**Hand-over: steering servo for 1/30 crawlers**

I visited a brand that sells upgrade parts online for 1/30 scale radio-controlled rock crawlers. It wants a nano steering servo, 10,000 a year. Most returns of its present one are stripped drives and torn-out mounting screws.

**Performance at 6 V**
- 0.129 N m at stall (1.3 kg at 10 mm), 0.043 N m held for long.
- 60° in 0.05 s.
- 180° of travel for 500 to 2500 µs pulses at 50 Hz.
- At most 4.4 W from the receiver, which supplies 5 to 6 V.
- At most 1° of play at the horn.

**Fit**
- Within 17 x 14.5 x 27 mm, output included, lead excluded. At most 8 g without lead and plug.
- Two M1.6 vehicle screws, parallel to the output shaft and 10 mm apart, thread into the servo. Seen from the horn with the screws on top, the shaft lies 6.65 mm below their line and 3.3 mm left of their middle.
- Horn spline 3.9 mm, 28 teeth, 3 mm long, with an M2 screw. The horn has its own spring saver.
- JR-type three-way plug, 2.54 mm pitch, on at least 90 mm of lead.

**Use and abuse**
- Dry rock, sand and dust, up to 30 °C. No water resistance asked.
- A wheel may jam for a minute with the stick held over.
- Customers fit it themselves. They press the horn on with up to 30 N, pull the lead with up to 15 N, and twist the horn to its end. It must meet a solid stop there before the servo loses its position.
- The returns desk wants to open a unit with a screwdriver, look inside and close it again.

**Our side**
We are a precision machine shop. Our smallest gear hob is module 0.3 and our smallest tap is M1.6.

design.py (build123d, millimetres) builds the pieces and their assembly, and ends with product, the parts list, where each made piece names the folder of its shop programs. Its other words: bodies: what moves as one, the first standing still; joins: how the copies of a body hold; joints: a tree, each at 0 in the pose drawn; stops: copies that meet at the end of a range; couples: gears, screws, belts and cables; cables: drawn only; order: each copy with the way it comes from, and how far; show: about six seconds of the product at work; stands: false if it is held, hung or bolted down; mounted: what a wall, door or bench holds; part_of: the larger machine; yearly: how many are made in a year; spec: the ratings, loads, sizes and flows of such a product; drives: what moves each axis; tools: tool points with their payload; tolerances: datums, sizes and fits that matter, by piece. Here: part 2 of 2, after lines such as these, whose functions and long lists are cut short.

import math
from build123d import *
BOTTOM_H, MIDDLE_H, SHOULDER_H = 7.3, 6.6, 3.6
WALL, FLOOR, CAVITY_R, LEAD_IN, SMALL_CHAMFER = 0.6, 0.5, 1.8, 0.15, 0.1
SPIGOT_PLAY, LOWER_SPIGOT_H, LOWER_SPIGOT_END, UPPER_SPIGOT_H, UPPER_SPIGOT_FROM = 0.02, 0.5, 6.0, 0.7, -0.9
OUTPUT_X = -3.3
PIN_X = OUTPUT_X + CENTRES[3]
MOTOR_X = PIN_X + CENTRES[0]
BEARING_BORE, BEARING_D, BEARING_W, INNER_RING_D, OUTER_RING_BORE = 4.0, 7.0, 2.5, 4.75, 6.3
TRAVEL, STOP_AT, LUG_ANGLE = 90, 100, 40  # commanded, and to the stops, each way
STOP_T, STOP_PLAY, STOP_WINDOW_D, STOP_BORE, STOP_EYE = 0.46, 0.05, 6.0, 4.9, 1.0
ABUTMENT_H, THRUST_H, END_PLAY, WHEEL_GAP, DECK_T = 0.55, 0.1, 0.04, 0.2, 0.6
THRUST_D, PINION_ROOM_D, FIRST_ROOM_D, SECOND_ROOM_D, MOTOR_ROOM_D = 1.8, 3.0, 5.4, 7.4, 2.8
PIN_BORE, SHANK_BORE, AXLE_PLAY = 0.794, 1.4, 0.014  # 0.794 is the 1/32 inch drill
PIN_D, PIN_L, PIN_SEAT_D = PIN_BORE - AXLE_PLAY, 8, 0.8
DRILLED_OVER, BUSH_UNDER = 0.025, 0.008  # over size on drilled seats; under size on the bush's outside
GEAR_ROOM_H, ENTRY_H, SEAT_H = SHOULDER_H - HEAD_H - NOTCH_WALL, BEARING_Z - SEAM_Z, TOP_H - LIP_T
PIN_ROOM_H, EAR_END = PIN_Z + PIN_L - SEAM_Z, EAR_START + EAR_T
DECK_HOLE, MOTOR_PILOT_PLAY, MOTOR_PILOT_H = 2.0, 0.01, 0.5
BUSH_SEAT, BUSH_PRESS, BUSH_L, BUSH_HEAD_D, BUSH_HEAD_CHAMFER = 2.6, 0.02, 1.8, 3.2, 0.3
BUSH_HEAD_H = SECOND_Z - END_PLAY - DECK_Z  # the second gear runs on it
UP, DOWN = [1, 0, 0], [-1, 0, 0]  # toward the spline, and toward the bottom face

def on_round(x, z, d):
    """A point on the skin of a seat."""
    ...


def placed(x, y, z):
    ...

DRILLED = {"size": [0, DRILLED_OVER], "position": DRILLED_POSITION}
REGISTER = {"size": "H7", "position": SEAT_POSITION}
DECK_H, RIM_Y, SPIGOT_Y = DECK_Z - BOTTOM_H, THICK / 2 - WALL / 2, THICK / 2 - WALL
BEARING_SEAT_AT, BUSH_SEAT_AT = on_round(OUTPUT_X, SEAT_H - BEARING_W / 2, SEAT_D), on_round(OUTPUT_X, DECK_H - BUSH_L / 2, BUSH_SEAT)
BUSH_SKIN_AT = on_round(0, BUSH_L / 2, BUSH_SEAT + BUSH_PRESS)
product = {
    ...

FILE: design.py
    "order": [
        # The greased train is stacked in the upturned top case, each gear on its own axle
        {"put": ["Top case-1"]},
        {"group": "output shaft", "steps": [{"put": ["Output gear-1"]}, {"put": ["Stop plate-1"], "from": UP, "travel": 8},
                                            {"put": ["Bearing inner ring-1", "Bearing outer ring-1"], "from": UP, "travel": 8}]},
        {"put": ["@output shaft"], "from": DOWN, "travel": 12},
        {"put": ["Gear pin-1"], "from": DOWN, "travel": 12},
        {"put": ["Third gear-1"], "from": DOWN, "travel": 10},
        {"put": ["Second gear-1"], "from": DOWN, "travel": 10},
        {"put": ["First gear-1"], "from": DOWN, "travel": 10},
        # The shank finds the bush first, then the spigot the top case, then the gear pin its seat
        {"group": "deck", "steps": [{"put": ["Middle case-1"]}, {"put": ["Shaft bush-1"], "from": UP, "travel": 5}]},
        {"put": ["@deck"], "from": DOWN, "travel": 10},
        # The potentiometer comes at mid-travel, and slides onto the tang in plain view
        {"put": ["Potentiometer-1", "Potentiometer rotor-1"], "from": DOWN, "travel": 12},
        # Lead and motor are soldered to the board on the bench. The potentiometer's pins clock board and motor as they go in,
        # and are soldered from the open side; the adhesives cure once the case is shut
        {"group": "motor", "steps": [{"put": ["Motor can-1", "Motor rotor-1"]}, {"put": ["Motor pinion-1"], "from": UP, "travel": 4}]},
        {"group": "electrics", "steps": [{"put": ["Board-1"]}, {"put": ["Lead anchor-1"], "from": DOWN, "travel": 4}, {"put": ["@motor"], "from": UP, "travel": 4}]},
        {"put": ["@electrics"], "from": DOWN, "travel": 14},
        # The lead's bare contacts pass through the slot, and the bottom case slides up the lead; nothing bonds it, so it comes off again
        {"group": "bottom", "steps": [{"put": ["Bottom case-1"]}, {"put": ["Insulator-1"], "from": UP, "travel": 10}]},
        {"put": ["@bottom"], "from": DOWN, "travel": 10},
        {"put": ["Long screw-1"], "from": DOWN, "travel": 18},
        {"put": ["Short screw-1", "Short screw-2"], "from": UP, "travel": 20},
        {"put": ["Plug housing-1", "Plug contact-1", "Plug contact-2", "Plug contact-3"], "from": [0, 0, 1], "travel": 10},
    ],
    "show": [{"move": {"output": angle}, "seconds": seconds} for angle, seconds in ((TRAVEL, 1.2), (-TRAVEL, 2.0), (30, 1.2), (-30, 0.9), (0, 0.7))],
    "tolerances": {
        "Top case": {"datums": [[0, RIM_Y, 0], BEARING_SEAT_AT, [0, SPIGOT_Y, GEAR_ROOM_H / 2]],
                     "features": [{"at": BEARING_SEAT_AT, **REGISTER},
                                  {"at": on_round(PIN_X, (ENTRY_H + PIN_ROOM_H) / 2, PIN_SEAT_D), **DRILLED},
                                  placed(OUTPUT_X, OUTER_RING_BORE / 2, SEAT_H),
                                  placed(PIN_X + STOP_EYE, 0, ENTRY_H)]},
        "Middle case": {"datums": [[0, RIM_Y, MIDDLE_H], BUSH_SEAT_AT, [MOTOR_X, SPIGOT_Y - SPIGOT_PLAY, MIDDLE_H + UPPER_SPIGOT_H / 2]],
                        "features": [{"at": BUSH_SEAT_AT, **REGISTER},
                                     {"at": [round(PIN_X - PIN_BORE / 2, 3), 0, round(DECK_H + THRUST_H - LEAD_IN, 3)], **DRILLED},
                                     {"at": on_round(MOTOR_X, DECK_H - DECK_T / 2, DECK_HOLE), **REGISTER},
                                     placed(OUTPUT_X, BUSH_SEAT, DECK_H),
                                     placed(PIN_X, THRUST_D / 2 - LEAD_IN, DECK_H + THRUST_H)]},
        "Shaft bush": {"datums": [BUSH_SKIN_AT],
                       "features": [{"at": BUSH_SKIN_AT, "size": [-BUSH_UNDER, 0]},
                                    {"at": on_round(0, BUSH_L, SHANK_BORE), **DRILLED},
                                    placed(0, BUSH_HEAD_D / 2 - BUSH_HEAD_CHAMFER - LEAD_IN, BUSH_L + BUSH_HEAD_H)]},
    },
    "stands": False,
    "mounted": ["Top case-1"],  # by its ears
    "part_of": "1/30 scale radio-controlled crawler",
    "spec": {
        "grams": 7,
        "volts": 6,
        "watts": 4.4,
        "loads": [{"joint": "output", "newton_metres": 0.129}],
    },
}
